Building contractors and factories lose hours to people pushing carts along the same corridors and ramps. We are a small maker of site-handling equipment and want to sell them a low driverless towing robot. It follows marker boards set up beside its route, pulls an ordinary cart and carries a further load on its own deck. Routes change weekly, so nothing may be laid in the floor. Site staff couple the carts without tools, and they must be able to push a dead robot clear.

It works among people, on dusty and sometimes wet concrete. The carts stay as they are: each has an end rail 40 to 60 mm thick and up to 60 mm deep, with its top edge about 270 mm above the floor. Customers already own 25.6 V, 20 A chargers.

We expect to build 60 a year. Our trade is sheet metal and welded machinery. The milling table takes pieces up to 600 mm long, and there is no money for steel moulds for large panels.

| Need | Target or limit |
|---|---|
| Deck load | 150 kg, in 600 x 400 mm crates |
| Towed load, cart included | 500 kg |
| Hitch proof pull | 3,000 N |
| Speed | 1 m/s carrying, 0.5 m/s towing |
| Ramp, with the full cart | 5 degrees |
| Floor | 10 mm steps, 50 mm gaps |
| Width | 700 mm at most |
| Length in a hoist, without the cart | 1,400 mm at most |
| Deck height | 500 mm at most |
| Mass | 160 kg at most |
| Electrical supply | 25.6 V, 1,480 W at most in steady running |
| Towing on the level between charges | 4 h |
| Detection of people | PL d |
| Cost to build | 14,000 euros |

The designer's answer:

The ramp sets the drive. I reckon with 138 kg of robot, 150 kg on the deck and 500 kg in tow, 788 kg in all. On 5 degrees with 2% rolling loss that asks 788 x 9.81 x (0.087 + 0.02) = 827 N at the floor. With 200 mm wheels this is 41 N m at each of two driven wheels, and 47 N m while gaining speed at 0.15 m/s2. A 600 W motor of 1.9 N m behind a 30:1 gearbox gives 1.9 x 30 x 0.92 = 52 N m, and 100 rpm at the wheel is 1.05 m/s. Both motors at full rating draw 54 A, or 1,382 W.

**Keeping weight on the tyres**

Torque is the easy half. The robot must turn on the spot, so the driven wheels stand near the middle with castors at the corners. Six wheels on a rigid frame would hang the driven pair in the air at the first 10 mm step. Wheels on springs alone would follow the floor, but their grip would not grow with the deck load. So each side gets a rocker that carries a driven wheel and the front castor. Its pivot is 90 mm ahead of the axle and 110 mm behind the trailing castor's contact, so the tyre takes 110/200 = 55% of the pivot's load. Seven degrees each way gives the wheel 11 mm of travel. A 104 N coil spring, 225 mm behind the pivot, adds at least 104 x 225 / 200 = 117 N to each tyre.

I estimate 860 N on the two tyres with an empty deck, about two thirds of the weight. On dry concrete, with friction near 0.7, that does not pull 500 kg up 5 degrees. Ballast would cure it, but 70 kg more breaks the 160 kg limit. I use the deck load instead: the full cart needs about 70 kg on the deck to climb and 110 kg to start uphill.

The motors decide the width. Laid along the axle, each needs 75 mm of gearbox and 166 mm of motor, brake and encoder, 241 mm in all. The rocker's inner face is 175 mm from the middle, and a robot 700 mm wide would add only 48 mm. The two would collide even without a battery. Right-angle gearboxes let the motors stand upright and free the middle. They reach 351 mm high, so a 210 mm battery above them would put the deck past 500 mm. It goes low between the drives, in a tray between two 6 mm keels.

The gearbox carries no wheel load. A 25 mm C45 axle runs in two 6205 bearings in a turned housing. The tyre's middle is 22.5 mm outside the outer bearing and the bearings are 28 mm apart. If one wheel took half the laden robot, 1,410 N, the outer bearing would see 1,410 x 50.5 / 28 = 2.5 kN. A side force of 0.7 x 1,410 N at the floor adds 3.5 kN, and the sum stays inside the static rating of 7.8 kN. The wheel also overhangs the pivot pin's outer support, an 8 mm hanger, which therefore takes 1.4 times the wheel's force, besides a share of the castor's.

**Taking hold of a cart that was not made for it**

A robot that drives under the cart and lifts it would need known undersides. All I am promised is an end rail. A folded 8 mm saddle drops over it, a hand screw clamps it, and a second screw closes it below. The saddle rolls 10 degrees each way and the drawbar pitches 15 degrees at both ends, for ramps. At the robot the bar's tongue enters a flared coupler and is held by a sprung drop pin. The coupler swings 75 degrees each way on a 30 mm king pin. With the drawbar on, the robot is almost 2 m long, so the bar stays with the cart in a hoist.

The bar steers the cart, and that loads it harder than the pull. A laden deck puts roughly 1,430 N on the tyres, which then hold about 1,000 N sideways. At the king pin, 680 mm ahead of the rear pitch pin, that makes 680 N m. Hence 42CrMo4 pitch pins, S355 for the swivel pin and S690QL for the shank, whose edges would pass the yield of S355 by some 40% at the pin.

**Stopping in front of people**

Two cameras, 220 mm apart on one milled bar, range the markers. A PL d laser scanner looks out between bumper and nose. Its field reaches 1.0 m against a longest stop of about 0.65 m; from 0.5 m/s at the towing ramp of 0.25 m/s2, braking alone takes 0.5 m. A second scanner facing aft would cost too much against the price aim, so routes run forward only. But when the robot turns on the spot, its tail swings out sideways unseen, where a single scanner facing aft would not look either. So one must stand at each rear corner after all, to watch the tail and both sides, or the sides alone with a cart on. The bumper has 20 mm of stroke and covers docking at 0.1 m/s, from which the laden train stops within 13 mm on the level, by my estimate. A two-channel safety controller watches speed, stop buttons, bumper and hitch, and feeds the brakes itself. The brakes hold 2.4 x 30 x 2 / 0.1 = 1,440 N, and the tyres about 1,000 N on dry concrete, against 674 N from the laden train on the ramp. A knob lifts both through Bowden cables, so a dead robot can be pushed by its rail. Laden, it rolls on the level at 288 x 9.81 x 0.02 = 57 N, plus the drag of gears and motors, which is still to be measured.

**Sixty a year without big tools**

The price aim and the missing moulds decide the skin. Nose, rear and top are ABS sheet formed over raised tools, with draft and generous radii. The sides are folded 1.5 mm steel and need no tool. The frame is sawn 30 x 30 x 3 tube and laser-cut S235 plate, welded. Fits that must line up, such as the pivot holes and coupler bushes, are reamed or bored after welding, and shims take up the scatter at rockers and bumper. Axles, pins and housings are turned. The keels are 651 mm long, too long for the mill, so they have nothing milled on them. A 6 mm deck plate carries the dish of the top cover. An 8 mm ring under the cover's rim puts a 600 mm crate on steel at both ends.

Gearmotors, castors, bearings, battery, sensors and power units are bought. Cables run beside the battery under two bars. Each rocker has a slack loop, and the hitch sensors' leads bow round the king pin.

The frame is welded and coated first. Then come the rockers, rear castors, bumper and sensors, trays, operator panel and battery. Deck and end covers follow, then wheels and motor drivers, top cover with rail, side panels, and last the hitch. The drivers are reached behind the side panels. Changing the battery means lifting off rail, top cover and deck, which I accept because charging goes through a socket at the rear.

**Against the brief**

- Deck load: met on paper for a load in the dish; 1,470 N in the middle of the 6 mm deck plate gives about 1,470 x 440 / 4 / 2,616 = 62 MPa, and S235 yields at 235. To be tested for a 600 mm crate, which stands on the ring: behind the dish that is only 11 to 15 mm wide, and the crate covers 6 to 10 mm of it. A tall crate must stand in the middle, since a 500 mm crate set 50 mm forward just unloads the rear castors in an emergency stop, by my estimate. So a 6 mm stop is welded inside the rail at each end. The two stand 604 mm apart and keep every crate 3 to 7 mm aft of the middle; sideways the feet of the rail's posts leave it 24 mm each way. A braking test must set the greatest height.
- Towed load: the pull is met on a dry, level floor, where starting needs a friction of 0.23 out of 0.7; the stop is to be tested. With an empty deck an emergency stop needs a friction of about 0.68, by my estimate, so on wet concrete the train would slide. Dry concrete has hardly more to give, so a stop with the full cart must be tried there first. A wet braking test, on the ramp too, must set the heaviest cart for wet floors, to be marked at the hitch; that may cost towed load. Ramp: missed with an empty deck, when 300 kg is the limit; the full cart needs 110 kg aboard to start, more on a wet or dusty floor. Ramps are driven straight. At 110 kg the start needs a friction of 0.70, all that dry concrete gives; at 150 kg the same estimate gives 0.61. Would the buyer accept full carts on ramps only when these are dry and swept and the deck carries its full 150 kg?
- Proof pull: to be tested. The sideways case is the harder one. By calculation it puts 680,000 / (8 x 32 x 32 / 6) = 498 MPa on the shank's edges at the pin, too much for S355 but inside the 690 MPa at which S690QL yields. The swivel pin's root sees 720,000 / 2,624 = 274 MPa, against about 335 for S355 of that thickness. The saddle's 8 mm front leg takes a larger moment still and must be worked out before the test. The saddle needs its lower screw shut.
- Speed: met, 1.05 m/s by calculation; towing is held to 0.5 m/s.
- Steps and gaps: to be tested; the wheel has 11 mm of travel.
- Width: met, 604 mm over the rail, and 580 + 2 x 40 = 660 mm once rear scanners stand half outside the sides. Length: met, 1,208 mm with the coupler. Deck height: met, 422 mm at the rim.
- Mass: to be weighed. The pieces add up to about 138 kg, inside 160 kg.
- Supply: met in steady running, since the ramp takes 827 N x 0.5 m/s = 414 W at the tyres. With gear losses, 182 W in the motors and 128 W for the controls that is 414 / 0.92 + 182 + 128 = 760 W. For a few seconds the motors can draw 81 A, or 2,070 W.
- Running time: to be tested. The battery's 1,280 Wh at about 250 W gives 5 h.
- PL d: missed. The beam is 119 mm up and misses anything lower, nothing senses aft or along the sides, and the stop buttons are only at the rear. Each front corner must get one too. Still to be worked out are whether the front beam must come lower, the rear scanners' mounts, their openings in the covers and their fields with and without a cart, a place for the front buttons beside the camera windows, and controller inputs and leads for all four, since both harness bars are full. Then the whole chain must be assessed.
- Cost: not costed. The formed covers and folded sides serve it; the two rear scanners add to it and may break the limit. A priced parts list must settle it.
- Cart rail: met by size. The open clamp leaves 64 mm for a thickness of 60, and the lower screw 66 mm for a depth of 60.
- Chargers: the rear socket carries their 20 A, but it is keyed and has a pilot contact. Do the customers' plugs fit, or must they be changed?
- Dust and wet: to be tested. There are splash guards over the wheels and no fan, but the frame is open below; a spray test must show whether the trays need covers.

**Next**

The model that follows has no rear scanners, front buttons or marked cart limit yet.

1. Before release: rear scanners, front buttons and the cart limit for wet floors, with all sums, prices and tests named above.
2. Meanwhile: the buyer's answers on ramps and charger plugs.

design.py (build123d, millimetres) builds the pieces and their assembly, and ends with product, the parts list, where each made piece names the folder of its shop programs. Its other words: bodies: what moves as one, the first standing still; joins: how the copies of a body hold; joints: a tree, each at 0 in the pose drawn; after: joints that move first; holds_by: the pair that keeps a setting, or hand, or load; stops: copies that meet at the end of a range; couples: gears, screws, belts and cables; followers: pushed along until they touch; rolls: how it runs on the floor; springs: their two ends; cables: drawn only; order: each copy with the way it comes from, and how far; show: about six seconds of the product at work; comes_out: pulls right out; along: threaded on before the wire is fixed; in_place: wound, tied or threaded where it sits; carries: the load of its use; yearly: how many are made in a year; spec: the ratings, loads, sizes and flows of such a product; aside: pushed off its place meanwhile; drives: what moves each axis; tools: tool points with their payload; unit: two parts of one bought reducer or screw. Part 1 of 4:

FILE: design.py
"""Marker-guided towing robot: two drive wheels on sprung rockers, four castors, stereo cameras, a sprung bumper and a swinging hitch.
The origin is on the floor under the middle of the frame; the nose points to -y, and the robot's left is +x."""
from functools import cache
from math import asin, atan2, cos, degrees, hypot, radians, sin, sqrt, tan

from build123d import *


SIDES = (1, -1)  # left, right
UP, DOWN, FORE, AFT = (0, 0, 1), (0, 0, -1), (0, -1, 0), (0, 1, 0)
ON_BASE = (Align.CENTER, Align.CENTER, Align.MIN)
CLEAR = {3: 3.4, 4: 4.5, 5: 5.5, 6: 6.6, 8: 9, 10: 11, 12: 13.5}  # ISO 273 clearance holes
CLINCH_HOLE, CLINCH_M6_HOLE, STANDOFF_HOLE, RIVET_HOLE, VENT = 5.4, 8.7, 4.2, {5: 7, 6: 9}, 4
END_PLAY = 1  # along a pin between welded or coated faces

# ---- Covers
HALF_W, SKIRT_Z, CREASE_Z, SHOULDER_Z = 290, 55, 364, 410
SHOULDER_X, SHOULDER_R, EDGE_R = 282, 20, 16
SEAM_Y, SEAM = 220, 3
COVER_Y, DRAFT = SEAM_Y + SEAM / 2, 1.5
COVER_T = 2.6  # as drawn from 5 mm sheet
NOSE = dict(tip=424, corner=364, knee_z=200, tip_lean=68, corner_lean=32, power=3)
TAIL = dict(tip=405, corner=368, knee_z=40, tip_lean=38, corner_lean=62, power=2.2)
CHEEK_LINE = [(-311, 215), (-303, 280), (-282, 332), (-246, 372), (-200, 386)]  # y, z of the step in the nose's side
CHIN_Y, CHIN_Z, ARCH_Z = -299, 122, 152
WINDOW_X, WINDOW_Y, WINDOW_Z, WINDOW_YAW, WINDOW_TILT = 123, -387, 252, 9, 3
WINDOW_W, WINDOW_H, WINDOW_R, WINDOW_LEDGE, WINDOW_LAP, WINDOW_DRAFT, WINDOW_T = 150, 90, 12, 6, 11, 14, 2
BAY_Y, BAY_Z, BAY_W, BAY_H = 338, 284, 340, 192  # recess for the controls and the hitch
BUTTON_X, BUTTON_Y, BUTTON_Z, BUTTON_PAD = 218, 362, 345, 56  # an emergency stop stands on a pad at each upper rear corner
LID_X, LID_FRONT, LID_REAR, LID_BOW, LID_R = 264, -298, 322, 30, 50
LID_T, DISH_DEPTH = 2.6, 8  # its wall as drawn from 3 mm sheet
DISH_W, DISH_L, DISH_Y, DISH_R, DISH_SLOPE = 424, 514, 32, 120, 30
DISH_FLOOR = (DISH_W - 2 * DISH_SLOPE, DISH_L - 2 * DISH_SLOPE, DISH_R - DISH_SLOPE)
APRON_NOTCH = (DISH_FLOOR[0] + 2 * SEAM, DISH_FLOOR[1] + 2 * SEAM, DISH_FLOOR[2] + SEAM)  # in the rear cover, under the top cover
PANEL_T, PANEL_LEDGE, PANEL_RETURN = 1.5, 254, 268
PANEL_SCREW_Y, PANEL_SCREW_Z = 185, 320
SKIRT_SCREW_X, SKIRT_SCREW_Y = 277, 150  # from below
WHEEL_NOTCH = (5, 270)  # in the panel's return
BAND = atan2(HALF_W - SHOULDER_X, SHOULDER_Z - CREASE_Z)  # lean of the band under the shoulder
PANEL_FOLD = ([(PANEL_RETURN, SKIRT_Z + PANEL_T / 2), (HALF_W - PANEL_T / 2, SKIRT_Z + PANEL_T / 2), (HALF_W - PANEL_T / 2, CREASE_Z - PANEL_T / 2),
               (SHOULDER_X - PANEL_T / 2, SHOULDER_Z - PANEL_T / 2), (PANEL_LEDGE, SHOULDER_Z - PANEL_T / 2)], PANEL_T, [PANEL_T, PANEL_T, SHOULDER_R - PANEL_T])
LAMP_RISE, LAMP_L, LAMP_H = 16, 204, 24
LUG_X, LUG_ZS, LUG_L, LUG_H, LUG_HOLE = 271, (145, 330), 46, 24, 9  # the screws float 2 each way, for forming, welding and heat
ANTENNA = (238, -217)

# ---- Rail
RAIL_D, RAIL_WALL, RAIL_Z, RAIL_X, RAIL_R = 22, 2, 477, 291, 110
RAIL_FRONT, RAIL_REAR, RAIL_BOW_R, RAIL_BOW, RAIL_GRIP = -364, 392, 600, 13, 35
POST_X, POST_Y, FOOT_W, FOOT_L, FOOT_T, FOOT_PITCH = 238, 158, 28, 70, 4, 48
CRATE_Y, CRATE_ROOM, CRATE_STOP_W, CRATE_STOP_T = 5, 604, 50, 6  # the stops keep a 600 crate off the front, and its rear end on the rim plate

# ---- Frame
TUBE, TUBE_WALL, FRAME_X, FRAME_Y, BASE_Z, BASE_L = 30, 3, 220, 190, 226, 600
SPAN = 2 * FRAME_X - TUBE
DECK_Z, DECK_T, DECK_W, DECK_L, DECK_SCREW_YS = SHOULDER_Z + 1, 6, 502, 436, (-100, 0, 100)
TOP_Z = DECK_Z - DECK_T - TUBE  # underside of the top rails
RIM_Z = DECK_Z + DISH_DEPTH + LID_T
RIM_INSET, RIM_CLEAR, RIM_SCREWS, SUNK_HEAD = 10, 8, (2 * POST_X, 100), 13.5  # the plate under the top cover's rim; countersinks for ISO 10642 M6
KEEL_X, KEEL_T = 88, 6
BEARER_W, BEARER_T, BEARER_YS = 30, 8, (152, 280)
HANGER_T, KEEPER_T, KEEPER_PITCH, KEEPER_RISE = 8, 4, 22, 23
HANGER_X = SPAN / 2 - HANGER_T
END_W, FRONT_Y, FRONT_T, HITCH_Y, HITCH_T = 200, -335, 10, 328, 12  # rear faces of the two end plates
BRACKET_T, SOLE_T = 3, 5
WEB_Y = FRAME_Y + TUBE / 2
BRACKET_FOLD = ([(HALF_W - PANEL_T - BRACKET_T / 2, 168), (HALF_W - PANEL_T - BRACKET_T / 2, WEB_Y + BRACKET_T / 2), (FRAME_X - 8, WEB_Y + BRACKET_T / 2)], BRACKET_T, [3])
BUFFER_D, BUFFER_H = 25, 30
GUARD_T, GUARD_W, GUARD_X, GUARD_PITCH = 1.5, 62, 241, 80
GUARD_FOLD = ([(-140, -56), (-84, -GUARD_T / 2), (84, -GUARD_T / 2), (140, -56)], GUARD_T, [1.5, 1.5])

# ---- Running gear
WHEEL_D, WHEEL_W, TYRE_T, TRACK, RATIO = 200, 50, 8, 488, 30
AXLE_Y, AXLE_Z = -30, WHEEL_D / 2
CASTOR_X, CASTOR_Y, CASTOR_H, CASTOR_D, TRAIL = 168, 280, 158, 125, 35
FRONT_CASTOR = (174, -265)
CASTOR_PLATE, CASTOR_HOLES, PAD_T = (84, 104, 4), (60, 80), 8  # EN 12532 top plate
ROCKER_X, ROCKER_T, ROCK = 175, 10, 7
PIVOT_Y, PIVOT_Z = -120, 72  # the body's front support: far enough ahead for a laden stop, and low, so that braking takes little load off the tyre
PIVOT_D, PIVOT_PLAY, PIVOT_L, GROOVE_D = 20, 0.05, 126, 15
BUSH_D, BUSH_L, BUSH_FLANGE, PRESS = 24, 22, 3, 0.06
SHIM_T = 1.5  # at each end of the boss; shims of 0 to 3 are chosen to suit the welded frame
BOSS_D, BOSS_L = 36, HANGER_X - KEEL_X - KEEL_T - 2 * (BUSH_FLANGE + SHIM_T) - END_PLAY
BOSS_X = (HANGER_X + KEEL_X + KEEL_T) / 2
STOP_X = ROCKER_X + ROCKER_T / 2
COIL_Y, COIL_SEAT, COIL_D, COIL_WIRE, COIL_TAB, WASHER_T = 105, 147, 28, 2.8, (18, 14), 3  # the spring that presses each drive wheel down, with 104 N
# Stations along the axle, outward from the rocker's outer face
SPIGOT_D, SPIGOT_L, DRIVE_PCD, FLANGE_D, FLANGE_T, BARREL_D = 62, 6, 88, 108, 10, 66
AXLE_D, BEARING_D, BEARING_W, BEARING_AT, SPACER_L = 25, 52, 15, 1, 13  # ISO 15 bearing 6205
SEAT_END = BEARING_AT + 2 * BEARING_W + SPACER_L
COLLAR_D, SEAL_D, SEAL_W = 32, 45, 7  # DIN 3760 seal
CLIP_D, CLIP_W = 55, 2.15  # DIN 472 groove
HOUSING_END, HUB_AT, HUB_END, HUB_D = SEAT_END + SEAL_W + 1, SEAT_END + SPACER_L, 86, 50
RIM_AT, RIM_BORE = TRACK / 2 - WHEEL_W / 2 - ROCKER_X - ROCKER_T, 164
WEB_HOLE, WEB_PCD = 24, 116
STUB_D, STUB_END, COLLAR_AT, AXLE_END, NUT_D, SLIP = 20, -66, -7, 100, 20, 0.03
WHEEL_KEY = dict(w=8, h=7, l=25, at=71, floor=AXLE_D / 2 - 4)  # DIN 6885
GEAR_KEY = dict(w=6, h=6, l=40, at=-40, floor=STUB_D / 2 - 3.5)  # DIN 6885
GEAR_W, GEAR_L, GEAR_TOP, MOTOR_W, MOTOR_L, BRAKE_L, ENCODER_L = 100, 75, 85, 70, 100, 44, 22
DISC_D, DISC_T, DISC_ZS = 46, 4, (6, 28)  # a disc for each of the brake's two stages
MOTOR_AT = -ROCKER_T - GEAR_L / 2
LEVER_AT, LEVER_L, LEVER_T, LEVER_SWING, SHEATH_Y = (MOTOR_W / 2 + 1, 0, 10), 40, 4, 15, 40  # each brake's hand release

# ---- Bumper and sensors
BUMPER_Y, BUMPER_END, BUMPER_X, BUMPER_H, BUMPER_R, BUMPER_SPLAY = -445, -316, 254, 57, 55, 16
RUBBER_T, BAR_T, BAR_H, STROKE = 12, 6, 50, 20  # pressed home, the bumper is flush with the nose
BAR_Y = BUMPER_Y + RUBBER_T + BAR_T  # the bar's inner face
GUIDE_X, GUIDE_Z, GUIDE_D, GUIDE_L = 62, 88, 16, 120
SLIDE_D, SLIDE_L, SLIDE_FLANGE, SLIDE_PCD = 28, 70, 6, 38  # LMK16L ball bushing
SLIDE_Y = FRONT_Y - FRONT_T - SLIDE_FLANGE
SEAT_D, SEAT_L = 26, SLIDE_Y + SLIDE_L - GUIDE_L - BAR_Y
SPRING_D, SPRING_WIRE = 22, 1.6
SHOE, SHOE_X, SLIDE_PAD = (36, 15, 10), 180, (40, 32, 1)  # a foot on the bumper is carried by the shelf, through two shoes
PAD_TOP, SHOE_PLAY, PAD_SHIM_T = SKIRT_Z - 1, 0.1, 1  # the rubber passes over the pads; shims of 0 to 2 under them are chosen to suit the welded shelf
SHELF_Y, SHELF_Z, SHELF_T = -NOSE["tip"], PAD_TOP - SLIDE_PAD[2] - PAD_SHIM_T, 8
RIB, RIB_DIP = (424, 36, 6), (168, 20)  # the bumper's stop dips under its guides
RIB_Y = BAR_Y + STROKE + RIB[2]  # its rear face
SCANNER_LIFT = RIB[1] - RIB_DIP[1] + 1
SCANNER, SCANNER_Y, SCANNER_BASE, SCANNER_HOLES = (80, 80, 95), -359, 52, (60, 60)  # its beam lies 67 above its foot, between bumper and nose
SCANNER_SOCKETS = {"supply": (-34, 33), "fields": (-22, 33), "data": (22, 33), "stop": (34, 33)}
SWITCH_X, SWITCH_Y, SWITCH_HOLES, PLUNGER_RISE, OVERTRAVEL = 116, -378, [(-9, -13), (9, 2)], 13, STROKE + 3
LIGHT_X, LIGHT_Y, LIGHT_PITCH, LIGHT_W, LIGHT_H = 186, -383, 80, 16, 51
LENS_X, LENS_Z, CAMERA_Y, CAMERA_W, RING_D = 110, 251, -350, 36, 62
LENS_L, LENS_COLLAR = 35, (28, 38, 7.5)  # the pane squeezes the collar by a fifth
CAMERA_BAR, CAMERA_HOLES, BAR_SCREW_X, DOWEL_X, DOWEL_D = (280, 36, 10), (12, 20), 60, 30, 4

# ---- Hitch; s runs aft from the king pin
KING_Y, HITCH_YAW, SWING, TOW_Z = 578, 13, 75, 255
HITCH_FLANGE, HITCH_HOLES, ARM = (136, 100, 10), (100, 60), (60, 80, 4)
ARM_L, STOP_T = KING_Y + 34 - HITCH_Y - HITCH_FLANGE[2], 8
STOP_R, STOP_D, STOP_H, STOP_SUNK, STOP_TAP, CUSHION_BORE, CUSHION_D = 50, 20, 25, 5, 12, 19.1, 32  # the post ahead of the king pin
STOP_HOLE, STOP_BEVEL = STOP_D + 0.2, 28  # countersunk for the weld round the post's foot, dressed flush under the cushion
KING_D, KING_SHANK, KING_COLLAR, KING_BUSH_D, CAP_H = 30, 25, 40, 36, 42
KING_Z = TOW_Z + ARM[1] / 2 + STOP_T  # underside of the collar
EYE_W, EYE_T, EYE_ZS, EYE_END = 60, 12, (315, 398), 156
KING_TOP = EYE_ZS[1] + EYE_T + BUSH_FLANGE + END_PLAY
CHEEK_T, HEAD_S, HEAD_Z, LEG_S, LEG_END, LEG_Z = 5, (30, 172), (345, 456), 98, 162, 226
HOOD_T, HOOD_Z = 3, 448  # the hood's underside
HOOD_FOLD = ([(HEAD_S[1] - 7, 305), (HEAD_S[1] - 7, HOOD_Z + HOOD_T / 2), (HEAD_S[0] + 7, HOOD_Z + HOOD_T / 2), (HEAD_S[0] + 7, 422)], HOOD_T, [6, 6])
DROP_S, DROP_D, DROP_PLAY, DROP_LIFT, DROP_TIP, STEM_D, KNOB_Z = 128, 16, 1, 38, 234, 12, 466
REST_D, REST_L = 4, 24  # the drop pin's cross pin: lifted through the hood's slot and turned a quarter, it holds the coupler open
REST_Z = HOOD_Z + HOOD_T + REST_D / 2 + 2 - DROP_LIFT
CUP_Z, CUP_D, CUP_H, CUP_FLOOR, CUP_FLANGE = EYE_ZS[0] + EYE_T + 1.3, 28, 21, 3, (40, 10)  # the drop spring's seat, on the pin's clip
CUP_BORE, CUP_ROOM = DROP_D + 0.5, SPRING_D + 1
SENSOR_D, SENSOR_L, SENSOR_GAP = 12, 40, 2  # IEC 60947-5-2 barrel, M12 x 1
# Each sensor's face, seen through the left cheek: s, distance from the coupler's middle, height
SENSORS = {"tongue": (142, EYE_W / 2 - END_PLAY + SENSOR_GAP, TOW_Z + 1), "pin": (DROP_S, CUP_FLANGE[0] / 2 + SENSOR_GAP, 343)}
CHEEK_CLIP, CLIP_REACH, CLIP_BORE, CLIP_T = (60, 372), 10, 6.4, 1  # clips on that cheek and on the stop post hold the sensors' leads
TONGUE_T, TONGUE_W, TONGUE_TAIL, TONGUE_NOSE, NOSE_BEVEL, NOSE_ANGLE = 20, 32, 28.3, LEG_S + 6, 12, 30
JAW_T, JAW_GAP, LIP_S, LIP_L, FLARE = 6, TONGUE_T + 2, 152, 38, radians(35)  # the jaws' lips open to a mouth 66 high
JAW_FOLD = ([(TONGUE_NOSE, (JAW_GAP + JAW_T) / 2), (LIP_S, (JAW_GAP + JAW_T) / 2), (LIP_S + LIP_L * cos(FLARE), (JAW_GAP + JAW_T) / 2 + LIP_L * sin(FLARE))], JAW_T, [8])
PITCH_S, SADDLE_S, PITCH_D, NOD, DROOP = 208, 680, 14, 15, 3  # a pin at each end of the drawbar; a 5 degree ramp needs NOD each way
DRAWBAR, DRAWBAR_S = (40, 40, 3), (PITCH_S - 20, SADDLE_S + 20)
DOUBLER, PITCH_BUSH = (34, 26, 10), (16, 12)  # an ISO 3547 bush in each doubled wall
PITCH_W = DRAWBAR[0] + 2 * DOUBLER[2]
SHANK_T, SHANK_NECK, SHANK_TAIL = 22, 32, 24.6  # the saddle's shank, each way from its pin; its tail ends the saddle's pitch
SWIVEL_D, SWIVEL_L, SWIVEL_SEAT, SWIVEL_COLLAR, SWIVEL_BUSH_L, BORE_STOCK = 50, 56, 48, (46, 8), 16, 0.5  # lets the cart roll about the bar
TWIST, CROSS_D, CROSS_AT = 10, 10, 22  # a cross pin in a slot carries the pull and ends the roll
CROSS_SLOT = ((KING_D - 0.1) * sin(radians(TWIST) + asin(CROSS_D / (KING_D - 0.1))), CROSS_D + 0.4)
SADDLE_T, SADDLE_GAP, SADDLE_W, SADDLE_TOP, SADDLE_LEG = 8, 76, 120, 42, -50  # for cart rails 40 to 60 thick and up to 60 deep
SADDLE_L = SADDLE_GAP + 2 * SADDLE_T
CLAMP_L, CLAMP_FREE, CLAMP_TIP, CLAMP_PAD = 70, 15, (8, 7), (50, 12)
LOCK_AT, LOCK_D, LOCK_L = (40, -33), 10, 100  # a screw under the cart's rail shuts the saddle
SADDLE_FOLD = ([(SADDLE_L - SADDLE_T / 2, SADDLE_LEG), (SADDLE_L - SADDLE_T / 2, SADDLE_TOP), (SADDLE_T / 2, SADDLE_TOP), (SADDLE_T / 2, SADDLE_LEG)], SADDLE_T, [10, 10])

# ---- Electrics
BATTERY, PAN_T, STRAP_T, STRAP_PAD = (170, 260, 210), 3, 2, (30, 220, 4)  # the pad is squeezed from 6
BATTERY_TOP, BEARER_TOP = SKIRT_Z + PAN_T + BATTERY[2], BASE_Z + BEARER_T
PAN_Y, STRAP_Y = BATTERY[1] / 2 + 3 + PAN_T / 2, BATTERY[1] / 2 + 2 + STRAP_T / 2
PAN_TOP = GUIDE_Z - 11  # a straight driver passes over it to the bumper's guide screws
PAN_FOLD = ([(-PAN_Y, PAN_TOP), (-PAN_Y, SKIRT_Z + PAN_T / 2), (PAN_Y, SKIRT_Z + PAN_T / 2), (PAN_Y, PAN_TOP)], PAN_T, [3, 3])
STRAP_HALF = [(BEARER_YS[0] + 13, BEARER_TOP + STRAP_T / 2), (STRAP_Y, BEARER_TOP + STRAP_T / 2), (STRAP_Y, BATTERY_TOP + STRAP_PAD[2] + STRAP_T / 2)]
STRAP_FOLD = (STRAP_HALF + [(-y, z) for y, z in reversed(STRAP_HALF)], STRAP_T, [2] * 4)
TRAY, TRAY_Y, DAMPER_X = (400, 158, 3), sum(BEARER_YS) / 2, 155
TRAY_Z = BEARER_TOP + BUFFER_H + TRAY[2]  # upper face
DRIVER_PLATE, DRIVER_PITCH, DRIVER_Z = (160, 172, 3), 120, (BASE_Z + TOP_Z + TUBE) / 2
GUARD_NUTS, DRIVER_NUTS = [(s * GUARD_PITCH / 2, DOWN, 5) for s in SIDES], [(s * DRIVER_PITCH / 2, AFT, 5) for s in SIDES]
DECK_NUTS = [(y, UP, 6) for y in DECK_SCREW_YS]
LANE_X, LANE_W, LANE_T, BUNDLE, TIE_YS = 135, 30, 3, 5, (-110, 0, 110)  # the harness runs beside the battery, tied under two bars
LANE_Z = TOP_Z - LANE_T - BUNDLE / 2
CABLE_WAY, CABLE_WAY_Z = (100, 30, 12), 191
HOLDER_Y, HOLDER_ZS, HOLDER_RISE = 140, (135, 320), 4
LAMP_SOCKET, LAMP_SOCKET_Y = (30, 20, 14), -118  # each side panel's lamps unplug at the top rail
SOCKET_H, EAR_T = 8, 3
BOARD, BOARD_AT, BOARD_HOLES, STANDOFF_L = (120, 96, 1.6), (66, -222), (110, 86), 10
BOARD_PLUGS = {"supply": (-40, 40), "left drive": (-23, 40), "right drive": (-5, 40), "battery": (13, 40), "safety": (33, 40), "computer": (-49, 4), "display": (49, 22), "sounder": (51, 8),
               "left lamp": (38, -40), "right lamp": (23, -40), "left strip": (8, -40), "right strip": (-7, -40), "left light": (-22, -40), "right light": (-37, -40)}
# Bought units: body, fixing holes, sockets on top, and where their copies stand
UNITS = {
    "Computer": dict(size=(166, 100, 56), holes=[(x, y) for x in (-89, 89) for y in (-35, 35)], at=[(-101, -216)],
                     sockets={"supply": (65, 40), "board": (65, 0), "antenna": (35, 40), "left camera": (60, -40), "scanner": (30, -40), "right camera": (-9, -40)}),
    "Converter": dict(size=(42, 44, 26), holes=[(-27, 0), (27, 0)], at=[(164, -190)], sockets={"in": (10, 12), "out": (-10, -12)}),
    "Supply buffer": dict(size=(42, 44, 56), holes=[(-27, 0), (27, 0)], at=[(164, -242)], sockets={"in": (10, 12), "out": (-10, -12)}),
    "Main fuse": dict(size=(24, 76, 26), holes=[(0, -44), (0, 44)], at=[(58, 208)], sockets={"in": (0, -26), "out": (0, 26)}),
    "Charge breaker": dict(size=(36, 20, 22), holes=[(-24, 0), (24, 0)], at=[(-75, 152)], sockets={"in": (9, 0), "out": (-9, 0)}),
    "Contactor": dict(size=(42, 44, 38), holes=[(0, -28), (0, 28)], at=[(20, 246), (-58, 246)], sockets={"in": (12, 0), "out": (-12, 0), "coil": (0, -14), "mirror": (0, 14)}),
    "Precharge relay": dict(size=(36, 28, 24), holes=[(-24, 0), (24, 0)], at=[(8, 190)], sockets={"in": (9, 7), "out": (-9, 7), "coil": (9, -7)}),
    "Fuse block": dict(size=(104, 36, 26), holes=[(-58, 0), (58, 0)], at=[(-92, 186)],
                       sockets={"battery minus": (40, -9), "left minus": (20, -9), "right minus": (-40, -9), "shunt minus": (-20, -9), "feed": (40, 9), "computer": (20, 9), "sensors": (0, 9), "board": (0, -9), "safety": (-20, 9)}),
    "Shunt regulator": dict(size=(60, 50, 34), holes=[(-36, 0), (36, 0)], at=[(-150, 240)], sockets={"plus": (10, 10), "minus": (-15, -5)}),
    "Safety controller": dict(size=(100, 90, 36), holes=[(0, -51), (0, 51)], at=[(136, 216)],
                              sockets={"reset": (-40, 36), "right stop": (-20, 36), "start": (0, 36), "release": (20, 36), "left stop": (40, 36),
                                       "coil 1": (-40, 18), "coil 2": (-20, 18), "pilot": (0, 18), "mirrors": (20, 18),
                                       "precharge": (-40, 0), "right drive": (-20, 0), "right brake": (0, 0), "left brake": (20, 0), "left drive": (40, 0),
                                       "fields": (-40, -18), "board": (-20, -18), "right bumper": (0, -18), "left bumper": (20, -18),
                                       "supply": (-40, -36), "scanner": (-20, -36), "hitch": (40, -36)})}
DRIVER = dict(size=(120, 88, 34), holes=[(x, y) for x in (-45, 45) for y in (-51, 51)], rows=(-30, -10, 10, 30))
BATTERY_SOCKETS = {"plus": (58, 100), "minus": (-52, 100), "charge": (-57, 60), "data": (55, -100)}
CONTROL_Z, CONTROL_T, CONTROL_HOLE, CONTROL_SCREWS = 342, 3, 22.3, [(x, z) for x in (-81, 81) for z in (250, 290)]  # IEC 60947-5-1 holes
CONTROLS = {"start": 128, "reset": 88, "main": 45, "display": -10, "charge": -55, "sounder": -89, "release": -128}
RELEASE_PULL, BOWDEN_R = 10, 30
HITCH_SOCKET = (130, 210)  # in the floor of the rear cover's recess
BAY_OPENINGS = [(CONTROL_Z, 312, 54), (TOW_Z, HITCH_FLANGE[0] + 10, HITCH_FLANGE[1] + 8)]  # height of the middle, width, height


def on(origin, z_dir, x_dir=None):
    return Plane(origin, x_dir=x_dir, z_dir=z_dir).location


def grid(pitches):
    return [(sx * pitches[0] / 2, sy * pitches[1] / 2) for sx in SIDES for sy in SIDES]


def square_on(circle):
    return grid((circle / sqrt(2), circle / sqrt(2)))


def turned(*points):
    """A solid of revolution about z through (diameter, z) corners."""
    with BuildPart() as part:
        with BuildSketch(Plane.XZ):
            Polygon(*[(d / 2, z) for d, z in points], align=None)
        revolve(axis=Axis.Z)
    return part.part


def ring(bore, outside, length, lead=0):
    mouth = [(bore + 2 * lead, length), (bore, length - lead), (bore, lead), (bore + 2 * lead, 0)] if lead else [(bore, length), (bore, 0)]
    return turned((outside, 0), (outside, length), *mouth)


def folded_section(fold):
    """The section of a folded sheet: corners of its middle line, thickness, inside radii."""
    corners, t, radii = fold
    with BuildSketch() as section:
        with BuildLine():
            FilletPolyline(*corners, radius=[r + t / 2 for r in radii])
        trace(line_width=t)
    return section.sketch


def square_tube(w, h, wall, length, holes=(), nuts=()):
    """Hollow section along x about its middle. holes: (x, the face's normal, diameter, through both walls); nuts: (x, the face's normal, a rivet nut's thread)."""
    with BuildPart() as tube:
        with BuildSketch(Plane.YZ):
            RectangleRounded(w, h, wall + 1)
            RectangleRounded(w - 2 * wall, h - 2 * wall, 1, mode=Mode.SUBTRACT)
        extrude(amount=length / 2, both=True)
        for x, normal, d, both in holes:
            with BuildSketch(Plane((x, 0, 0), z_dir=normal)):
                Circle(d / 2)
            extrude(amount=max(w, h), both=both, mode=Mode.SUBTRACT)
        for x, normal, d in nuts:
            with Locations(on(Vector(x, 0) + Vector(normal) * w / 2, normal)):
                CounterSinkHole(RIVET_HOLE[d] / 2, RIVET_HOLE[d] / 2 + 0.5, 2 * wall, 90)
    return tube.part


def flat_plate(size, corner, *holes):
    """A plate on z = 0 about its middle. holes: (diameter, places)."""
    with BuildPart() as plate:
        with BuildSketch():
            RectangleRounded(size[0], size[1], corner)
            for d, places in holes:
                with Locations(*places):
                    Circle(d / 2, mode=Mode.SUBTRACT)
        extrude(amount=size[2])
    return plate.part


# ======== Covers
def bowed_end(shape, wall):
    """All that lies behind an end cover's bowed face, which leans back above its knee."""
    rise = SHOULDER_Z - shape["knee_z"]
    with BuildPart() as end:
        for z in range(0, 421, 35):
            f = max(z - shape["knee_z"], 0) / rise
            lean, slope = f ** shape["power"], shape["power"] * f ** (shape["power"] - 1) / rise
            tip, corner = shape["tip"] - shape["tip_lean"] * lean, shape["corner"] - shape["corner_lean"] * lean
            sweep_back = tan(2 * atan2(tip - corner, SHOULDER_X))
            tip -= wall * hypot(1, shape["tip_lean"] * slope)
            corner -= wall * hypot(1, shape["corner_lean"] * slope, sweep_back)
            bow_r, wide = (SHOULDER_X ** 2 + (tip - corner) ** 2) / (2 * (tip - corner)), HALF_W + 15
            edge = tip - bow_r + sqrt(bow_r ** 2 - wide ** 2)
            with BuildSketch(Plane.XY.offset(z)):
                with BuildLine():
                    ThreePointArc((-wide, -edge), (0, -tip), (wide, -edge))
                    Polyline((wide, -edge), (wide, -150), (-wide, -150), (-wide, -edge))
                make_face()
        loft()
    return end.part


def cover_body(shape, side_x, wall, past):
    """An end cover as a solid, its skin moved in by wall; it runs past the seam and below the skirt."""
    end = bowed_end(shape, wall)
    with BuildPart() as body:
        for y in (COVER_Y - past, 440):
            inset = wall + (y - COVER_Y) * tan(radians(DRAFT))
            half = [(side_x - inset, 20), (side_x - inset, SHOULDER_Z - inset)]
            if side_x > SHOULDER_X:
                half[1:] = [(side_x - inset, CREASE_Z - inset * tan(BAND / 2)), (SHOULDER_X - inset * (1 / cos(BAND) - tan(BAND)), SHOULDER_Z - inset)]
            with BuildSketch(Plane.XZ.offset(y)) as section:
                Polygon(*half, *[(-x, z) for x, z in reversed(half)], align=None)
                if side_x > SHOULDER_X:
                    fillet(section.vertices().group_by(Axis.Y)[1], 60 - inset)
                fillet(section.vertices().group_by(Axis.Y)[-1], SHOULDER_R - wall)
        loft()
        add(end, mode=Mode.INTERSECT)
        face = max((f for f in body.faces() if f.normal_at().Y < -0.7), key=lambda f: f.area)
        fillet([e for e in face.edges() if e.center().Z > 25], EDGE_R - wall)
    return body.part


def recess(floor, w, h, r, draft, depth, wall):
    """A drafted pocket standing on the plane floor, grown by wall."""
    with BuildPart() as pocket:
        for rise in (-wall, depth):
            grow = wall / cos(radians(draft)) + rise * tan(radians(draft))
            with BuildSketch(floor.offset(rise)):
                RectangleRounded(w + 2 * grow, h + 2 * grow, r + grow)
        loft()
        fillet(pocket.faces().sort_by(Axis(floor.origin, floor.z_dir))[0].edges(), 3 + wall)
    return pocket.part


def window_plane(side):
    """The floor of a camera recess; its x points outboard."""
    return Plane(Pos(side * WINDOW_X, WINDOW_Y, WINDOW_Z) * Rot(0, 0, side * WINDOW_YAW) * Rot(90, 0, 0) * Rot(0, 0, side * WINDOW_TILT + 90 * (1 - side)))


def cheek(wall, past):
    """The raised field that carries the side panel's face on into the nose."""
    face = Plane(Pos(HALF_W, -COVER_Y, 0) * Rot(0, 0, -DRAFT) * Pos(0, COVER_Y, 0) * Plane.YZ.location)
    ends, bevel = [(0, 1), (1, 0.1)], 1
    step = Edge.make_spline([Vector(p) for p in CHEEK_LINE], tangents=ends)
    with BuildPart() as field:
        for depth in (wall, 15):
            grow = depth * bevel - 4 - wall * hypot(1, bevel)
            line = [step @ (k / 8) + (step % (k / 8)).rotate(Axis.Z, 90) * grow for k in range(9)]
            with BuildSketch(face.offset(-depth)):
                with BuildLine():
                    Spline(*line, tangents=ends)
                    Polyline(line[-1], (-180, line[-1].Y), (-180, 20), (line[0].X, 20), line[0])
                make_face()
        loft()
        fillet([e for e in field.faces().sort_by(Axis(face.origin, face.z_dir))[-1].edges() if e.center().Y < -250 and e.center().Z > 25], 8 - wall)
        split(bisect_by=Plane.XZ.offset(COVER_Y - past))
    return field.part


@cache
def nose_body(wall, past):
    body, field = cover_body(NOSE, SHOULDER_X, wall, past), cheek(wall, past)
    pockets = [recess(window_plane(side), WINDOW_W, WINDOW_H, WINDOW_R, WINDOW_DRAFT, 45, wall) for side in SIDES]
    with BuildPart() as nose:
        add([body, field, field.mirror(Plane.YZ)])
        add(pockets, mode=Mode.SUBTRACT)
        front = max((f for f in nose.faces() if len(f.inner_wires()) == 2), key=lambda f: f.area)
        fillet([e for w in front.inner_wires() for e in w.edges()], 6 - wall)
    return nose.part


def button_pad(side, wall):
    """The drafted pad under an emergency stop, its skin moved in by wall."""
    lean, depth = radians(15), 44
    top = BUTTON_PAD - 2 * wall * tan((radians(90) - lean) / 2)
    with BuildPart() as pad:
        with Locations(on((side * BUTTON_X, wall - BUTTON_Y, BUTTON_Z), AFT)):
            Cone(top / 2, top / 2 + (depth - wall) * tan(lean), depth - wall, align=ON_BASE)
        fillet(pad.faces().sort_by(Axis.Y)[0].edges(), 6 - wall)
    return pad.part


@cache
def tail_body(wall, past):
    body, pads = cover_body(TAIL, HALF_W, wall, past), [button_pad(side, wall) for side in SIDES]
    pocket = recess(Plane.XZ.offset(BAY_Y).shift_origin((0, -BAY_Y, BAY_Z)), BAY_W, BAY_H, 20, 6, 90, wall)
    with BuildPart() as tail:
        add(body)
        add(pocket, mode=Mode.SUBTRACT)
        back = max((f for f in tail.faces() if f.inner_wires()), key=lambda f: f.area)
        fillet(back.inner_wires()[0].edges(), 6 - wall)
        add(pads)
    return tail.part


def make_nose_cover():
    outside, inside = nose_body(0, 10), nose_body(COVER_T, 12)
    with BuildPart() as cover:
        add(outside)
        split(bisect_by=Plane.XY.offset(SKIRT_Z))
        split(bisect_by=Plane.XZ.offset(COVER_Y))
        add(inside, mode=Mode.SUBTRACT)
        with BuildSketch(Plane.XZ.offset(-CHIN_Y)):
            with BuildLine():  # the arch over bumper and scanner
                ThreePointArc((-HALF_W, CHIN_Z), (0, ARCH_Z), (HALF_W, CHIN_Z))
                Polyline((HALF_W, CHIN_Z), (HALF_W, 0), (-HALF_W, 0), (-HALF_W, CHIN_Z))
            make_face()
            with Locations(*[(side * WINDOW_X, WINDOW_Z) for side in SIDES]):
                RectangleRounded(WINDOW_W - 2 * WINDOW_LAP, WINDOW_H - 2 * WINDOW_LAP, 10)
        extrude(amount=150, mode=Mode.SUBTRACT)
    return cover.part


def make_rear_cover():
    outside, inside = tail_body(0, 10), tail_body(COVER_T, 12)
    with BuildPart() as cover:
        add(outside)
        split(bisect_by=Plane.XY.offset(SKIRT_Z))
        split(bisect_by=Plane.XZ.offset(COVER_Y))
        add(inside, mode=Mode.SUBTRACT)
        with BuildSketch(Plane.XZ.offset(BAY_Y)):  # openings for the controls and the hitch
            for z, w, h in BAY_OPENINGS:
                with Locations((0, z)):
                    RectangleRounded(w, h, 10)
        extrude(amount=6, both=True, mode=Mode.SUBTRACT)
        with Locations(*[on((side * BUTTON_X, -BUTTON_Y, BUTTON_Z), FORE) for side in SIDES], on((-HITCH_SOCKET[0], -BAY_Y, HITCH_SOCKET[1]), FORE)):
            Hole(CONTROL_HOLE / 2, 2 * COVER_T)
        with BuildSketch(Plane.XY.offset(DECK_Z)):  # room for the deck plate's apron
            with Locations((0, -DISH_Y)):
                RectangleRounded(*APRON_NOTCH)
        extrude(amount=-DECK_T, mode=Mode.SUBTRACT)
    return cover.part


def lid_outline(inset):
    with BuildSketch() as outline:
        with BuildLine():
            front = ThreePointArc((-LID_X, LID_FRONT + LID_BOW), (0, LID_FRONT), (LID_X, LID_FRONT + LID_BOW))
            rear = ThreePointArc((LID_X, LID_REAR - LID_BOW), (0, LID_REAR), (-LID_X, LID_REAR - LID_BOW))
            Line(front @ 1, rear @ 0)
            Line(rear @ 1, front @ 0)
        make_face()
        fillet(outline.vertices(), LID_R)
        offset(amount=-inset)
    return outline.sketch


@cache
def lid_body(wall, past):
    lean, rim = radians(20), DISH_DEPTH + LID_T
    sections = [Pos(0, 0, z) * lid_outline(wall / cos(lean) + z * tan(lean)) for z in (-past, rim - wall)]
    with BuildPart() as lid:
        loft(sections)
        fillet(lid.faces().sort_by(Axis.Z)[-1].edges(), 8 - wall)
        for z, inset in ((rim + DISH_DEPTH / 4, -DISH_SLOPE / 4), (LID_T, DISH_SLOPE)):
            inset -= wall * tan(atan2(DISH_DEPTH, DISH_SLOPE) / 2)
            with BuildSketch(Plane.XY.offset(z - wall)):
                with Locations((0, DISH_Y)):
                    RectangleRounded(DISH_W - 2 * inset, DISH_L - 2 * inset, DISH_R - inset)
        loft(mode=Mode.SUBTRACT)
        flats = lid.faces().filter_by(Plane.XY).sort_by(Axis.Z)
        fillet([*flats[1].edges(), *flats[2].inner_wires()[0].edges()], 60)
    return lid.part


def rail_screws():
    return [(x, y + end * FOOT_PITCH / 2) for x, y in grid((2 * POST_X, 2 * POST_Y)) for end in SIDES]


def make_top_cover():
    outside, inside = lid_body(0, 6), lid_body(LID_T, 8)
    with BuildPart() as cover:
        add(outside)
        split(bisect_by=Plane.XY)
        add(inside, mode=Mode.SUBTRACT)
        with BuildSketch():
            with Locations(*rail_screws(), ANTENNA):
                Circle(CLEAR[8] / 2)  # oversize: the sheet moves with heat
        extrude(amount=20, mode=Mode.SUBTRACT)
    return cover.part


def deck_screws():
    return [(s * FRAME_X, y) for s in SIDES for y in DECK_SCREW_YS]


def make_rim_plate():
    """It fills the top cover's rim and carries it past both ends of the deck, so that a crate wider than the dish stands on steel."""
    outline = lid_outline(RIM_INSET)
    with BuildPart() as plate:
        with BuildSketch():
            add(outline)
            with Locations((0, DISH_Y)):
                RectangleRounded(DISH_W + 2 * RIM_CLEAR, DISH_L + 2 * RIM_CLEAR, DISH_R + RIM_CLEAR, mode=Mode.SUBTRACT)
            for d, places in ((14, deck_screws()), (CLEAR[8], rail_screws() + [ANTENNA])):
                with Locations(*places):
                    Circle(d / 2, mode=Mode.SUBTRACT)
        extrude(amount=DISH_DEPTH)
        with Locations(*[(x, y, DISH_DEPTH) for x, y in grid(RIM_SCREWS)]):
            CounterSinkHole(CLEAR[6] / 2, SUNK_HEAD / 2, counter_sink_angle=90)
    return plate.part


def make_side_panel():
    """Drawn on its end: x outboard, y up."""
    section = folded_section(PANEL_FOLD)
    with BuildPart() as panel:
        extrude(section, amount=SEAM_Y - SEAM / 2, both=True)
        with Locations(*[on((HALF_W, PANEL_SCREW_Z, end * PANEL_SCREW_Y), (1, 0, 0)) for end in SIDES]):
            Hole(CLEAR[6] / 2, 5)
        with Locations(*[on((SKIRT_SCREW_X, SKIRT_Z, end * SKIRT_SCREW_Y), FORE) for end in SIDES]):
            Hole(CLEAR[5] / 2, 5)
        with Locations((PANEL_RETURN, SKIRT_Z, 0)):
            Box(2 * WHEEL_NOTCH[0], 4 * PANEL_T, WHEEL_NOTCH[1], mode=Mode.SUBTRACT)
        with Locations(lamp_seat()):  # the lamp's lead
            Hole(4, 5)
    return panel.part


def lamp_seat():
    """The middle of the status lamp on the side panel."""
    along, out = Vector(-sin(BAND), cos(BAND)), Vector(cos(BAND), sin(BAND))
    return on(Vector(PANEL_FOLD[0][2]) + along * LAMP_RISE + out * PANEL_T / 2, out, UP)


def make_cover_lug():
    """Its end face, with the insert, stands on z = 0; the face toward +x follows the cover's draft."""
    reach = HALF_W - COVER_T - LUG_X + (COVER_Y - WEB_Y - BRACKET_T) * tan(radians(DRAFT)) - 0.05
    with BuildPart() as lug:
        with BuildSketch(Plane.XZ):
            Polygon((-9, 0), (reach, 0), (reach - LUG_L * tan(radians(DRAFT)), LUG_L), (reach - 5, LUG_L), (-9, 16), align=None)
        extrude(amount=LUG_H / 2, both=True)
        Cylinder(3, 12, align=ON_BASE, mode=Mode.SUBTRACT)
    return lug.part


def window_sheet(*holes):
    return flat_plate((WINDOW_W - 2 * WINDOW_LEDGE, WINDOW_H - 2 * WINDOW_LEDGE, WINDOW_T), 6, *holes)


def make_window():
    """The dark mask over the opening in the recess, with a port for the lens and its ring light."""
    return window_sheet((RING_D + 2, [(LENS_X - WINDOW_X, 0)]))


def make_window_pane():
    """Clear, and bonded all round onto the mask: it shuts out dust and spray."""
    return window_sheet()


# ======== Rail
def rail_run():
    """Half of the loop, from the middle of the back to the middle of the front: (straight, angle of the next bend, its radius)."""
    bow = radians(RAIL_BOW)
    side = RAIL_REAR - RAIL_R - RAIL_FRONT - RAIL_R * cos(bow) - RAIL_GRIP * sin(bow) - RAIL_BOW_R * (1 - cos(bow))
    front = RAIL_X - RAIL_R * (1 - sin(bow)) - RAIL_GRIP * cos(bow) - RAIL_BOW_R * sin(bow)
    return [(RAIL_X - RAIL_R, 90, RAIL_R), (side, 90 - RAIL_BOW, RAIL_R), (RAIL_GRIP, RAIL_BOW, RAIL_BOW_R), (front, 0, 0)]


def make_rail_half():
    with BuildPart() as rail:
        with BuildLine() as path:
            here, way = Vector(0, RAIL_REAR), Vector(1, 0)
            for straight, angle, radius in rail_run():
                here = Line(here, here + way * straight) @ 1
                if angle:
                    bend = JernArc(here, way, radius, -angle)
                    here, way = bend @ 1, bend % 1
        with BuildSketch(Plane((0, RAIL_REAR, 0), z_dir=(1, 0, 0))):
            Circle(RAIL_D / 2)
            Circle(RAIL_D / 2 - RAIL_WALL, mode=Mode.SUBTRACT)
        sweep(path=path.wire())
    return rail.part


def mitred_tube(length):
    """Rail tube along +x from a mitre through the origin, its long side toward -y."""
    with BuildPart() as tube:
        with BuildSketch(Plane.YZ.offset(-RAIL_D)):
            Circle(RAIL_D / 2)
            Circle(RAIL_D / 2 - RAIL_WALL, mode=Mode.SUBTRACT)
        extrude(amount=length + RAIL_D)
        split(bisect_by=Plane((0, 0, 0), z_dir=(1, -1, 0)))
    return tube.part


def make_rail_post():
    return mitred_tube(RAIL_Z - RIM_Z - FOOT_T)


def make_rail_arm():
    tube = mitred_tube(RAIL_X - POST_X - 5)
    with BuildPart() as arm:
        add(tube)
        with Locations((RAIL_X - POST_X, 0)):  # coped to the rail
            Cylinder(RAIL_D / 2, 2 * RAIL_D, mode=Mode.SUBTRACT)
    return arm.part


def make_rail_foot():
    return flat_plate((FOOT_W, FOOT_L, FOOT_T), 10, (CLEAR[6], [(0, -FOOT_PITCH / 2), (0, 0), (0, FOOT_PITCH / 2)]))


def crate_stop(reach):
    """A flat along +y from the rail's axis to the crate's end, coped to the rail."""
    with BuildPart() as stop:
        with Locations((0, reach / 2)):
            Box(CRATE_STOP_W, reach, CRATE_STOP_T)
        fillet(stop.edges().filter_by(Axis.Z).group_by(Axis.Y)[-1], 8)
        with Locations(on((0, 0, 0), (1, 0, 0))):
            Cylinder(RAIL_D / 2, 2 * CRATE_STOP_W, mode=Mode.SUBTRACT)
    return stop.part


def make_front_crate_stop():
    return crate_stop(CRATE_Y - CRATE_ROOM / 2 - RAIL_FRONT)


def make_rear_crate_stop():
    return crate_stop(RAIL_REAR - CRATE_Y - CRATE_ROOM / 2)


# ======== Frame
def make_base_rail():
    return square_tube(TUBE, TUBE, TUBE_WALL, BASE_L, nuts=GUARD_NUTS + DRIVER_NUTS)


def make_top_rail():
    return square_tube(TUBE, TUBE, TUBE_WALL, 2 * WEB_Y, nuts=DECK_NUTS + DRIVER_NUTS)


def make_harness_bar():
    with BuildPart() as bar:
        Box(2 * WEB_Y - 10, LANE_W, LANE_T)
    return bar.part


def make_cross_tube():
    return square_tube(TUBE, TUBE, TUBE_WALL, SPAN, [(0, DOWN, VENT, False)])


def make_upright():
    return square_tube(TUBE, TUBE, TUBE_WALL, TOP_Z - BASE_Z - TUBE, [(0, DOWN, VENT, False)])


def make_bearer():
    with BuildPart() as bearer:
        Box(SPAN, BEARER_W, BEARER_T)
        with Locations((0, 0), *[(s * x, 0) for s in SIDES for x in (DAMPER_X, STOP_X)]):
            Hole(6 / 2)
    return bearer.part


def make_keel():
    """Drawn as seen from the left; it ties the pivots to the bumper and the hitch, and walls the battery in."""
    belly, rear = CASTOR_H + PAD_T, HITCH_Y - HITCH_T
    with BuildPart() as keel:
        with BuildSketch() as outline:
            Polygon((FRONT_Y, BASE_Z), (FRONT_Y, belly), (-175, belly), (-144, 105), (-144, SKIRT_Z - 5), (144, SKIRT_Z - 5), (144, 105), (175, belly), (rear, belly),
                    (rear, 298), (rear - 10, 298), (rear - 16, BASE_Z), align=None)
            fillet([v for v in outline.vertices() if abs(v.X) < 200], 8)
            with Locations((PIVOT_Y, PIVOT_Z)):
                Circle(PIVOT_D / 2, mode=Mode.SUBTRACT)
            with Locations((25, 140)):
                RectangleRounded(160, 90, 20, mode=Mode.SUBTRACT)
        extrude(amount=KEEL_T)
    return keel.part


def make_hanger():
    top = BASE_Z + TUBE - 8 - PIVOT_Z
    with BuildPart() as hanger:
        with BuildSketch() as outline:
            Polygon((-22, -22), (22, -22), (22, 80), (67, top), (-15, top), align=None)
            fillet(outline.vertices().group_by(Axis.Y)[0], 18)
            Circle(PIVOT_D / 2, mode=Mode.SUBTRACT)
            with Locations(*[(s * KEEPER_PITCH / 2, KEEPER_RISE) for s in SIDES]):
                Circle(6 / 2, mode=Mode.SUBTRACT)
        extrude(amount=HANGER_T)
    return hanger.part


def coil_tab(z, way):
    """The corners of a tab that enters the rocker spring, from aft to fore."""
    half, tip = COIL_TAB[0] / 2, z + way * COIL_TAB[1]
    return [(COIL_Y + half, z), (COIL_Y + half, tip - 3 * way), (COIL_Y + half - 3, tip), (COIL_Y - half + 3, tip), (COIL_Y - half, tip - 3 * way), (COIL_Y - half, z)]


def make_spring_lug():
    """Drawn as seen from the left; it lies on a bearer, over the rocker."""
    edge = BEARER_YS[0] - BEARER_W / 2
    with BuildPart() as lug:
        with BuildSketch():
            Polygon((edge + 26, BEARER_TOP), (edge, BEARER_TOP), (edge, BASE_Z), *coil_tab(BASE_Z, -1), (COIL_Y - 22, BASE_Z), (COIL_Y - 22, BASE_Z + 10), (edge, BASE_Z + 22), (edge + 26, BASE_Z + 22), align=None)
            with Locations((BEARER_YS[0], BEARER_TOP)):  # room for the tap and the buffer's stud
                Circle(6, mode=Mode.SUBTRACT)
        extrude(amount=ROCKER_T, dir=UP)
    return lug.part


def make_front_plate():
    with BuildPart() as plate:
        with BuildSketch():
            with Locations((0, (BASE_Z + SHELF_Z) / 2)):
                RectangleRounded(END_W, BASE_Z - SHELF_Z, 3)
            with Locations((0, CABLE_WAY_Z)):
                RectangleRounded(*CABLE_WAY, mode=Mode.SUBTRACT)
            with Locations((0, SHELF_Z)):  # the scanner stands in this portal, with room to lift it out over the stop rib
                RectangleRounded(SCANNER[0] + 3, 2 * (SCANNER[2] + SCANNER_LIFT + 2), 10, mode=Mode.SUBTRACT)
            with Locations(*[(s * GUIDE_X, GUIDE_Z) for s in SIDES]):
                Circle(SLIDE_D / 2 + 0.2, mode=Mode.SUBTRACT)
                with Locations(*square_on(SLIDE_PCD)):
                    Circle(4 / 2, mode=Mode.SUBTRACT)
        extrude(amount=FRONT_T)
        for x, z, d, depth in ((BAR_SCREW_X, BASE_Z, 5, 14), (DOWEL_X, BASE_Z, DOWEL_D, 10)):
            with Locations(*[on((s * x, z, FRONT_T / 2), AFT) for s in SIDES]):
                Hole(d / 2, depth)
    return plate.part


def make_hitch_plate():
    low, high = CASTOR_H + PAD_T, TOW_Z + HITCH_FLANGE[1] / 2
    with BuildPart() as plate:
        with BuildSketch():
            with Locations((0, (low + high) / 2)):
                RectangleRounded(END_W + 6, high - low, 4)
            with Locations(*[(x, TOW_Z + z) for x, z in grid(HITCH_HOLES)]):
                Circle(12 / 2, mode=Mode.SUBTRACT)
            with Locations(*CONTROL_SCREWS):
                Circle(5 / 2, mode=Mode.SUBTRACT)
        extrude(amount=HITCH_T)
    return plate.part


def make_castor_beam():
    return flat_plate((2 * CASTOR_X + CASTOR_PLATE[0], CASTOR_PLATE[1], PAD_T), 8, (8, [(s * CASTOR_X + x, y) for s in SIDES for x, y in grid(CASTOR_HOLES)]))


def make_battery_tray():
    section = folded_section(PAN_FOLD)
    with BuildPart() as tray:
        extrude(section, amount=KEEL_X, both=True)
        with Locations(*[on((s * 90, SKIRT_Z, 0), FORE) for s in SIDES]):  # drains
            Hole(6, 5)
    return tray.part


def make_battery_strap():
    section = folded_section(STRAP_FOLD)
    with BuildPart() as strap:
        extrude(section, amount=15, both=True)
        with Locations(*[on((s * BEARER_YS[0], BEARER_TOP, 0), AFT) for s in SIDES]):
            Hole(CLEAR[6] / 2, 5)
    return strap.part

def make_panel_bracket():
    section, low, step = folded_section(BRACKET_FOLD), SKIRT_Z + PANEL_T + SOLE_T, BASE_Z + TUBE + 10
    with BuildPart() as bracket:
        extrude(section.moved(Pos(0, 0, low)), amount=CREASE_Z - 6 - low, dir=UP)
        with BuildSketch(Plane.XZ.offset(-WEB_Y)):  # clears the base rail and the castor's sweep
            Polygon((200, 0), (LUG_X - 11, 0), (LUG_X - 11, 165), (244, 215), (244, step), (200, step), align=None)
            with Locations(*[(LUG_X, z) for z in LUG_ZS]):
                Circle(LUG_HOLE / 2)
        extrude(amount=5, both=True, mode=Mode.SUBTRACT)
        with Locations(on((HALF_W, PANEL_SCREW_Y, PANEL_SCREW_Z), (1, 0, 0))):
            Hole(CLINCH_M6_HOLE / 2, 8)
    return bracket.part


def make_mirrored_bracket():
    first = make_panel_bracket()
    with BuildPart() as bracket:
        mirror(first, about=Plane.XY)
    return bracket.part


def make_bracket_sole():
    with BuildPart() as sole:
        with BuildSketch():
            length = WEB_Y + BRACKET_T + 5 - SKIRT_SCREW_Y + 10
            with Locations((0, length / 2 - 10)):
                RectangleRounded(19, length, 3)
            Circle(5 / 2, mode=Mode.SUBTRACT)
        extrude(amount=SOLE_T)
    return sole.part


def make_deck_plate():
    """Its apron reaches aft, so that the whole floor of the top cover's dish lies on steel."""
    plate = flat_plate((DECK_W, DECK_L, DECK_T), 34, (CLEAR[6], deck_screws()), (6, rail_screws() + grid(RIM_SCREWS)))
    with BuildPart() as deck:
        add(plate)
        with BuildSketch():
            with Locations((0, DISH_Y)):
                RectangleRounded(*DISH_FLOOR)
        extrude(amount=DECK_T)
    return deck.part


def make_splash_guard():
    section = folded_section(GUARD_FOLD)
    with BuildPart() as guard:
        extrude(section, amount=GUARD_W / 2, both=True)
        with Locations(*[on((s * GUARD_PITCH / 2, 0, FRAME_X - GUARD_X), AFT) for s in SIDES]):
            Hole(CLEAR[5] / 2, 5)
    return guard.part


# ======== Rockers and drives
def stop_face(y, angle):
    """The point of the rocker that meets a buffer's face at y when it has rocked through angle."""
    point = Vector(y - PIVOT_Y, BASE_Z - BUFFER_H - PIVOT_Z).rotate(Axis.Z, -angle)
    return point.X + PIVOT_Y, point.Y + PIVOT_Z


def make_rocker_plate():
    """Drawn as seen from the left, about the wheel's axle."""
    seat, belly, near, far = CASTOR_H + PAD_T, AXLE_Z - FLANGE_D / 2, BEARER_YS[0], -BEARER_YS[1]
    toe, heel = stop_face(far - 10, -ROCK), stop_face(near + 6, ROCK)
    under = [(PIVOT_Y - 26, belly), (AXLE_Y + FLANGE_D / 2, belly), (AXLE_Y + 75, AXLE_Z), (near, 128)]
    over = [(40, 165), (-90, 172), (-150, 200), (-240, 200)]
    corners = [(toe[0], seat), (-196, seat), *under, (heel[0], 150), heel, stop_face(near - 20, ROCK), (COIL_Y + 24, COIL_SEAT), *coil_tab(COIL_SEAT, 1), (COIL_Y - 24, COIL_SEAT),
               *over, stop_face(far + 16, -ROCK), toe]
    with BuildPart() as plate:
        with BuildSketch() as outline:
            Polygon(*[(y - AXLE_Y, z - AXLE_Z) for y, z in corners], align=None)
            fillet([v for v in outline.vertices() if (round(v.X + AXLE_Y), round(v.Y + AXLE_Z)) in under + over], 15)
            Circle(SPIGOT_D / 2, mode=Mode.SUBTRACT)
            with Locations(*square_on(DRIVE_PCD)):
                Circle(CLEAR[8] / 2, mode=Mode.SUBTRACT)
            with Locations((PIVOT_Y - AXLE_Y, PIVOT_Z - AXLE_Z)):
                Circle(BOSS_D / 2 + 0.1, mode=Mode.SUBTRACT)
        extrude(amount=ROCKER_T)
    return plate.part


def make_rocker_spring():
    return ring(COIL_D - 2 * COIL_WIRE, COIL_D, BASE_Z - COIL_SEAT - 2 * WASHER_T)


def make_rocker_pad():
    return flat_plate((*CASTOR_PLATE[:2], PAD_T), 8, (8, grid(CASTOR_HOLES)))


def make_rocker_boss():
    return ring(BUSH_D, BOSS_D, BOSS_L, 0.5)


def flanged_bush(pin, seat, length):
    d, bore = seat + PRESS, pin + PRESS  # the bore closes to the pin's nominal size when the bush is pressed in
    return turned((bore + 1, 0), (seat + 8, 0), (seat + 8, BUSH_FLANGE), (d, BUSH_FLANGE), (d, length - 0.6), (d - 0.6, length), (bore + 1, length), (bore, length - 0.5), (bore, 0.5))


def make_pivot_bush():
    return flanged_bush(PIVOT_D, BUSH_D, BUSH_L)


def make_pivot_pin():
    """From its outer end; the keeper lies in the groove."""
    d = PIVOT_D - PIVOT_PLAY
    return turned((0, 0), (d - 2, 0), (d, 1), (d, 3.8), (GROOVE_D, 3.8), (GROOVE_D, 4.1 + KEEPER_T), (d, 4.1 + KEEPER_T), (d, PIVOT_L - 1), (d - 2, PIVOT_L), (0, PIVOT_L))


def make_keeper():
    return flat_plate((KEEPER_PITCH + 20, 2 * (KEEPER_RISE - GROOVE_D / 2 - 0.2), KEEPER_T), 3, (CLEAR[6], [(s * KEEPER_PITCH / 2, 0) for s in SIDES]))


def make_bearing_housing():
    pilot, groove = SPIGOT_D - SLIP, BEARING_AT - CLIP_W
    body = turned((BEARING_D + 2, -SPIGOT_L), (pilot - 2, -SPIGOT_L), (pilot, 1 - SPIGOT_L), (pilot, 0), (FLANGE_D - 1, 0), (FLANGE_D, 0.5), (FLANGE_D, FLANGE_T - 0.5), (FLANGE_D - 1, FLANGE_T),
                  (BARREL_D + 2, FLANGE_T), (BARREL_D, FLANGE_T + 1), (BARREL_D, HOUSING_END - 1), (BARREL_D - 2, HOUSING_END), (SEAL_D + 1.6, HOUSING_END), (SEAL_D, HOUSING_END - 0.8),
                  (SEAL_D, SEAT_END), (BEARING_D, SEAT_END), (BEARING_D, BEARING_AT), (CLIP_D, BEARING_AT), (CLIP_D, groove), (BEARING_D, groove), (BEARING_D, 1 - SPIGOT_L))
    with BuildPart() as housing:
        add(body)
        with Locations(*square_on(DRIVE_PCD)):
            Hole(CLEAR[8] / 2)
    return housing.part


def make_axle():
    stub, seat, slip, end = STUB_D - SLIP, AXLE_D + 0.01, AXLE_D - SLIP, HUB_END - 1  # k5 under the bearings
    body = turned((0, STUB_END), (stub - 2, STUB_END), (stub, STUB_END + 1), (stub, COLLAR_AT), (COLLAR_D, COLLAR_AT), (COLLAR_D, BEARING_AT), (seat, BEARING_AT), (seat, SEAT_END), (slip, SEAT_END + 1),
                  (slip, end - 0.5), (slip - 1, end), (NUT_D - 1.6, end), (NUT_D - 1.6, end + 3), (NUT_D, end + 3), (NUT_D, AXLE_END - 1), (NUT_D - 2, AXLE_END), (0, AXLE_END))
    with BuildPart() as axle:
        add(body)
        for key in (WHEEL_KEY, GEAR_KEY):
            with BuildSketch(Plane(key_seat(key))):
                SlotOverall(key["l"], key["w"])
            extrude(amount=key["h"], mode=Mode.SUBTRACT)
    return axle.part


def key_seat(key):
    return on((0, key["floor"], key["at"]), AFT, UP)


def make_axle_sleeve():
    return ring(AXLE_D + 0.1, COLLAR_D, SPACER_L, 0.5)


def make_bearing_spacer():
    return ring(SEAL_D, BEARING_D - 0.2, SPACER_L, 0.5)


def wheel_blank():
    d, face = WHEEL_D - 2 * TYRE_T, RIM_AT + WHEEL_W
    return turned((RIM_BORE + 2, RIM_AT), (d, RIM_AT), (d, face), (HUB_D + 8, face), (HUB_D, HUB_END), (AXLE_D + 1, HUB_END), (AXLE_D, HUB_END - 0.5), (AXLE_D, HUB_AT + 0.5), (AXLE_D + 1, HUB_AT),
                  (RIM_BORE - 8, HUB_AT), (RIM_BORE, HUB_AT - 4), (RIM_BORE, RIM_AT + 1))


def make_wheel_core():
    body = wheel_blank()
    with BuildPart() as core:
        add(body)
        with BuildSketch(Plane.XY.offset(RIM_AT)):
            Rectangle(AXLE_D / 2 + 3.3, WHEEL_KEY["w"], align=(Align.MIN, Align.CENTER))  # DIN 6885 keyway
            with PolarLocations(WEB_PCD / 2, 6):
                Circle(WEB_HOLE / 2)
        extrude(amount=HUB_END, mode=Mode.SUBTRACT)
    return core.part


def make_tyre():
    inner, outer, half = WHEEL_D / 2 - TYRE_T, WHEEL_D / 2, WHEEL_W / 2
    with BuildPart() as tyre:
        with BuildSketch(Plane.XZ) as section:
            Polygon((inner, -half), (outer - 0.7, -half), (outer, 0), (outer - 0.7, half), (inner, half), align=None)
            fillet(section.vertices().group_by(Axis.X)[1], 3)
        revolve(axis=Axis.Z)
    return tyre.part
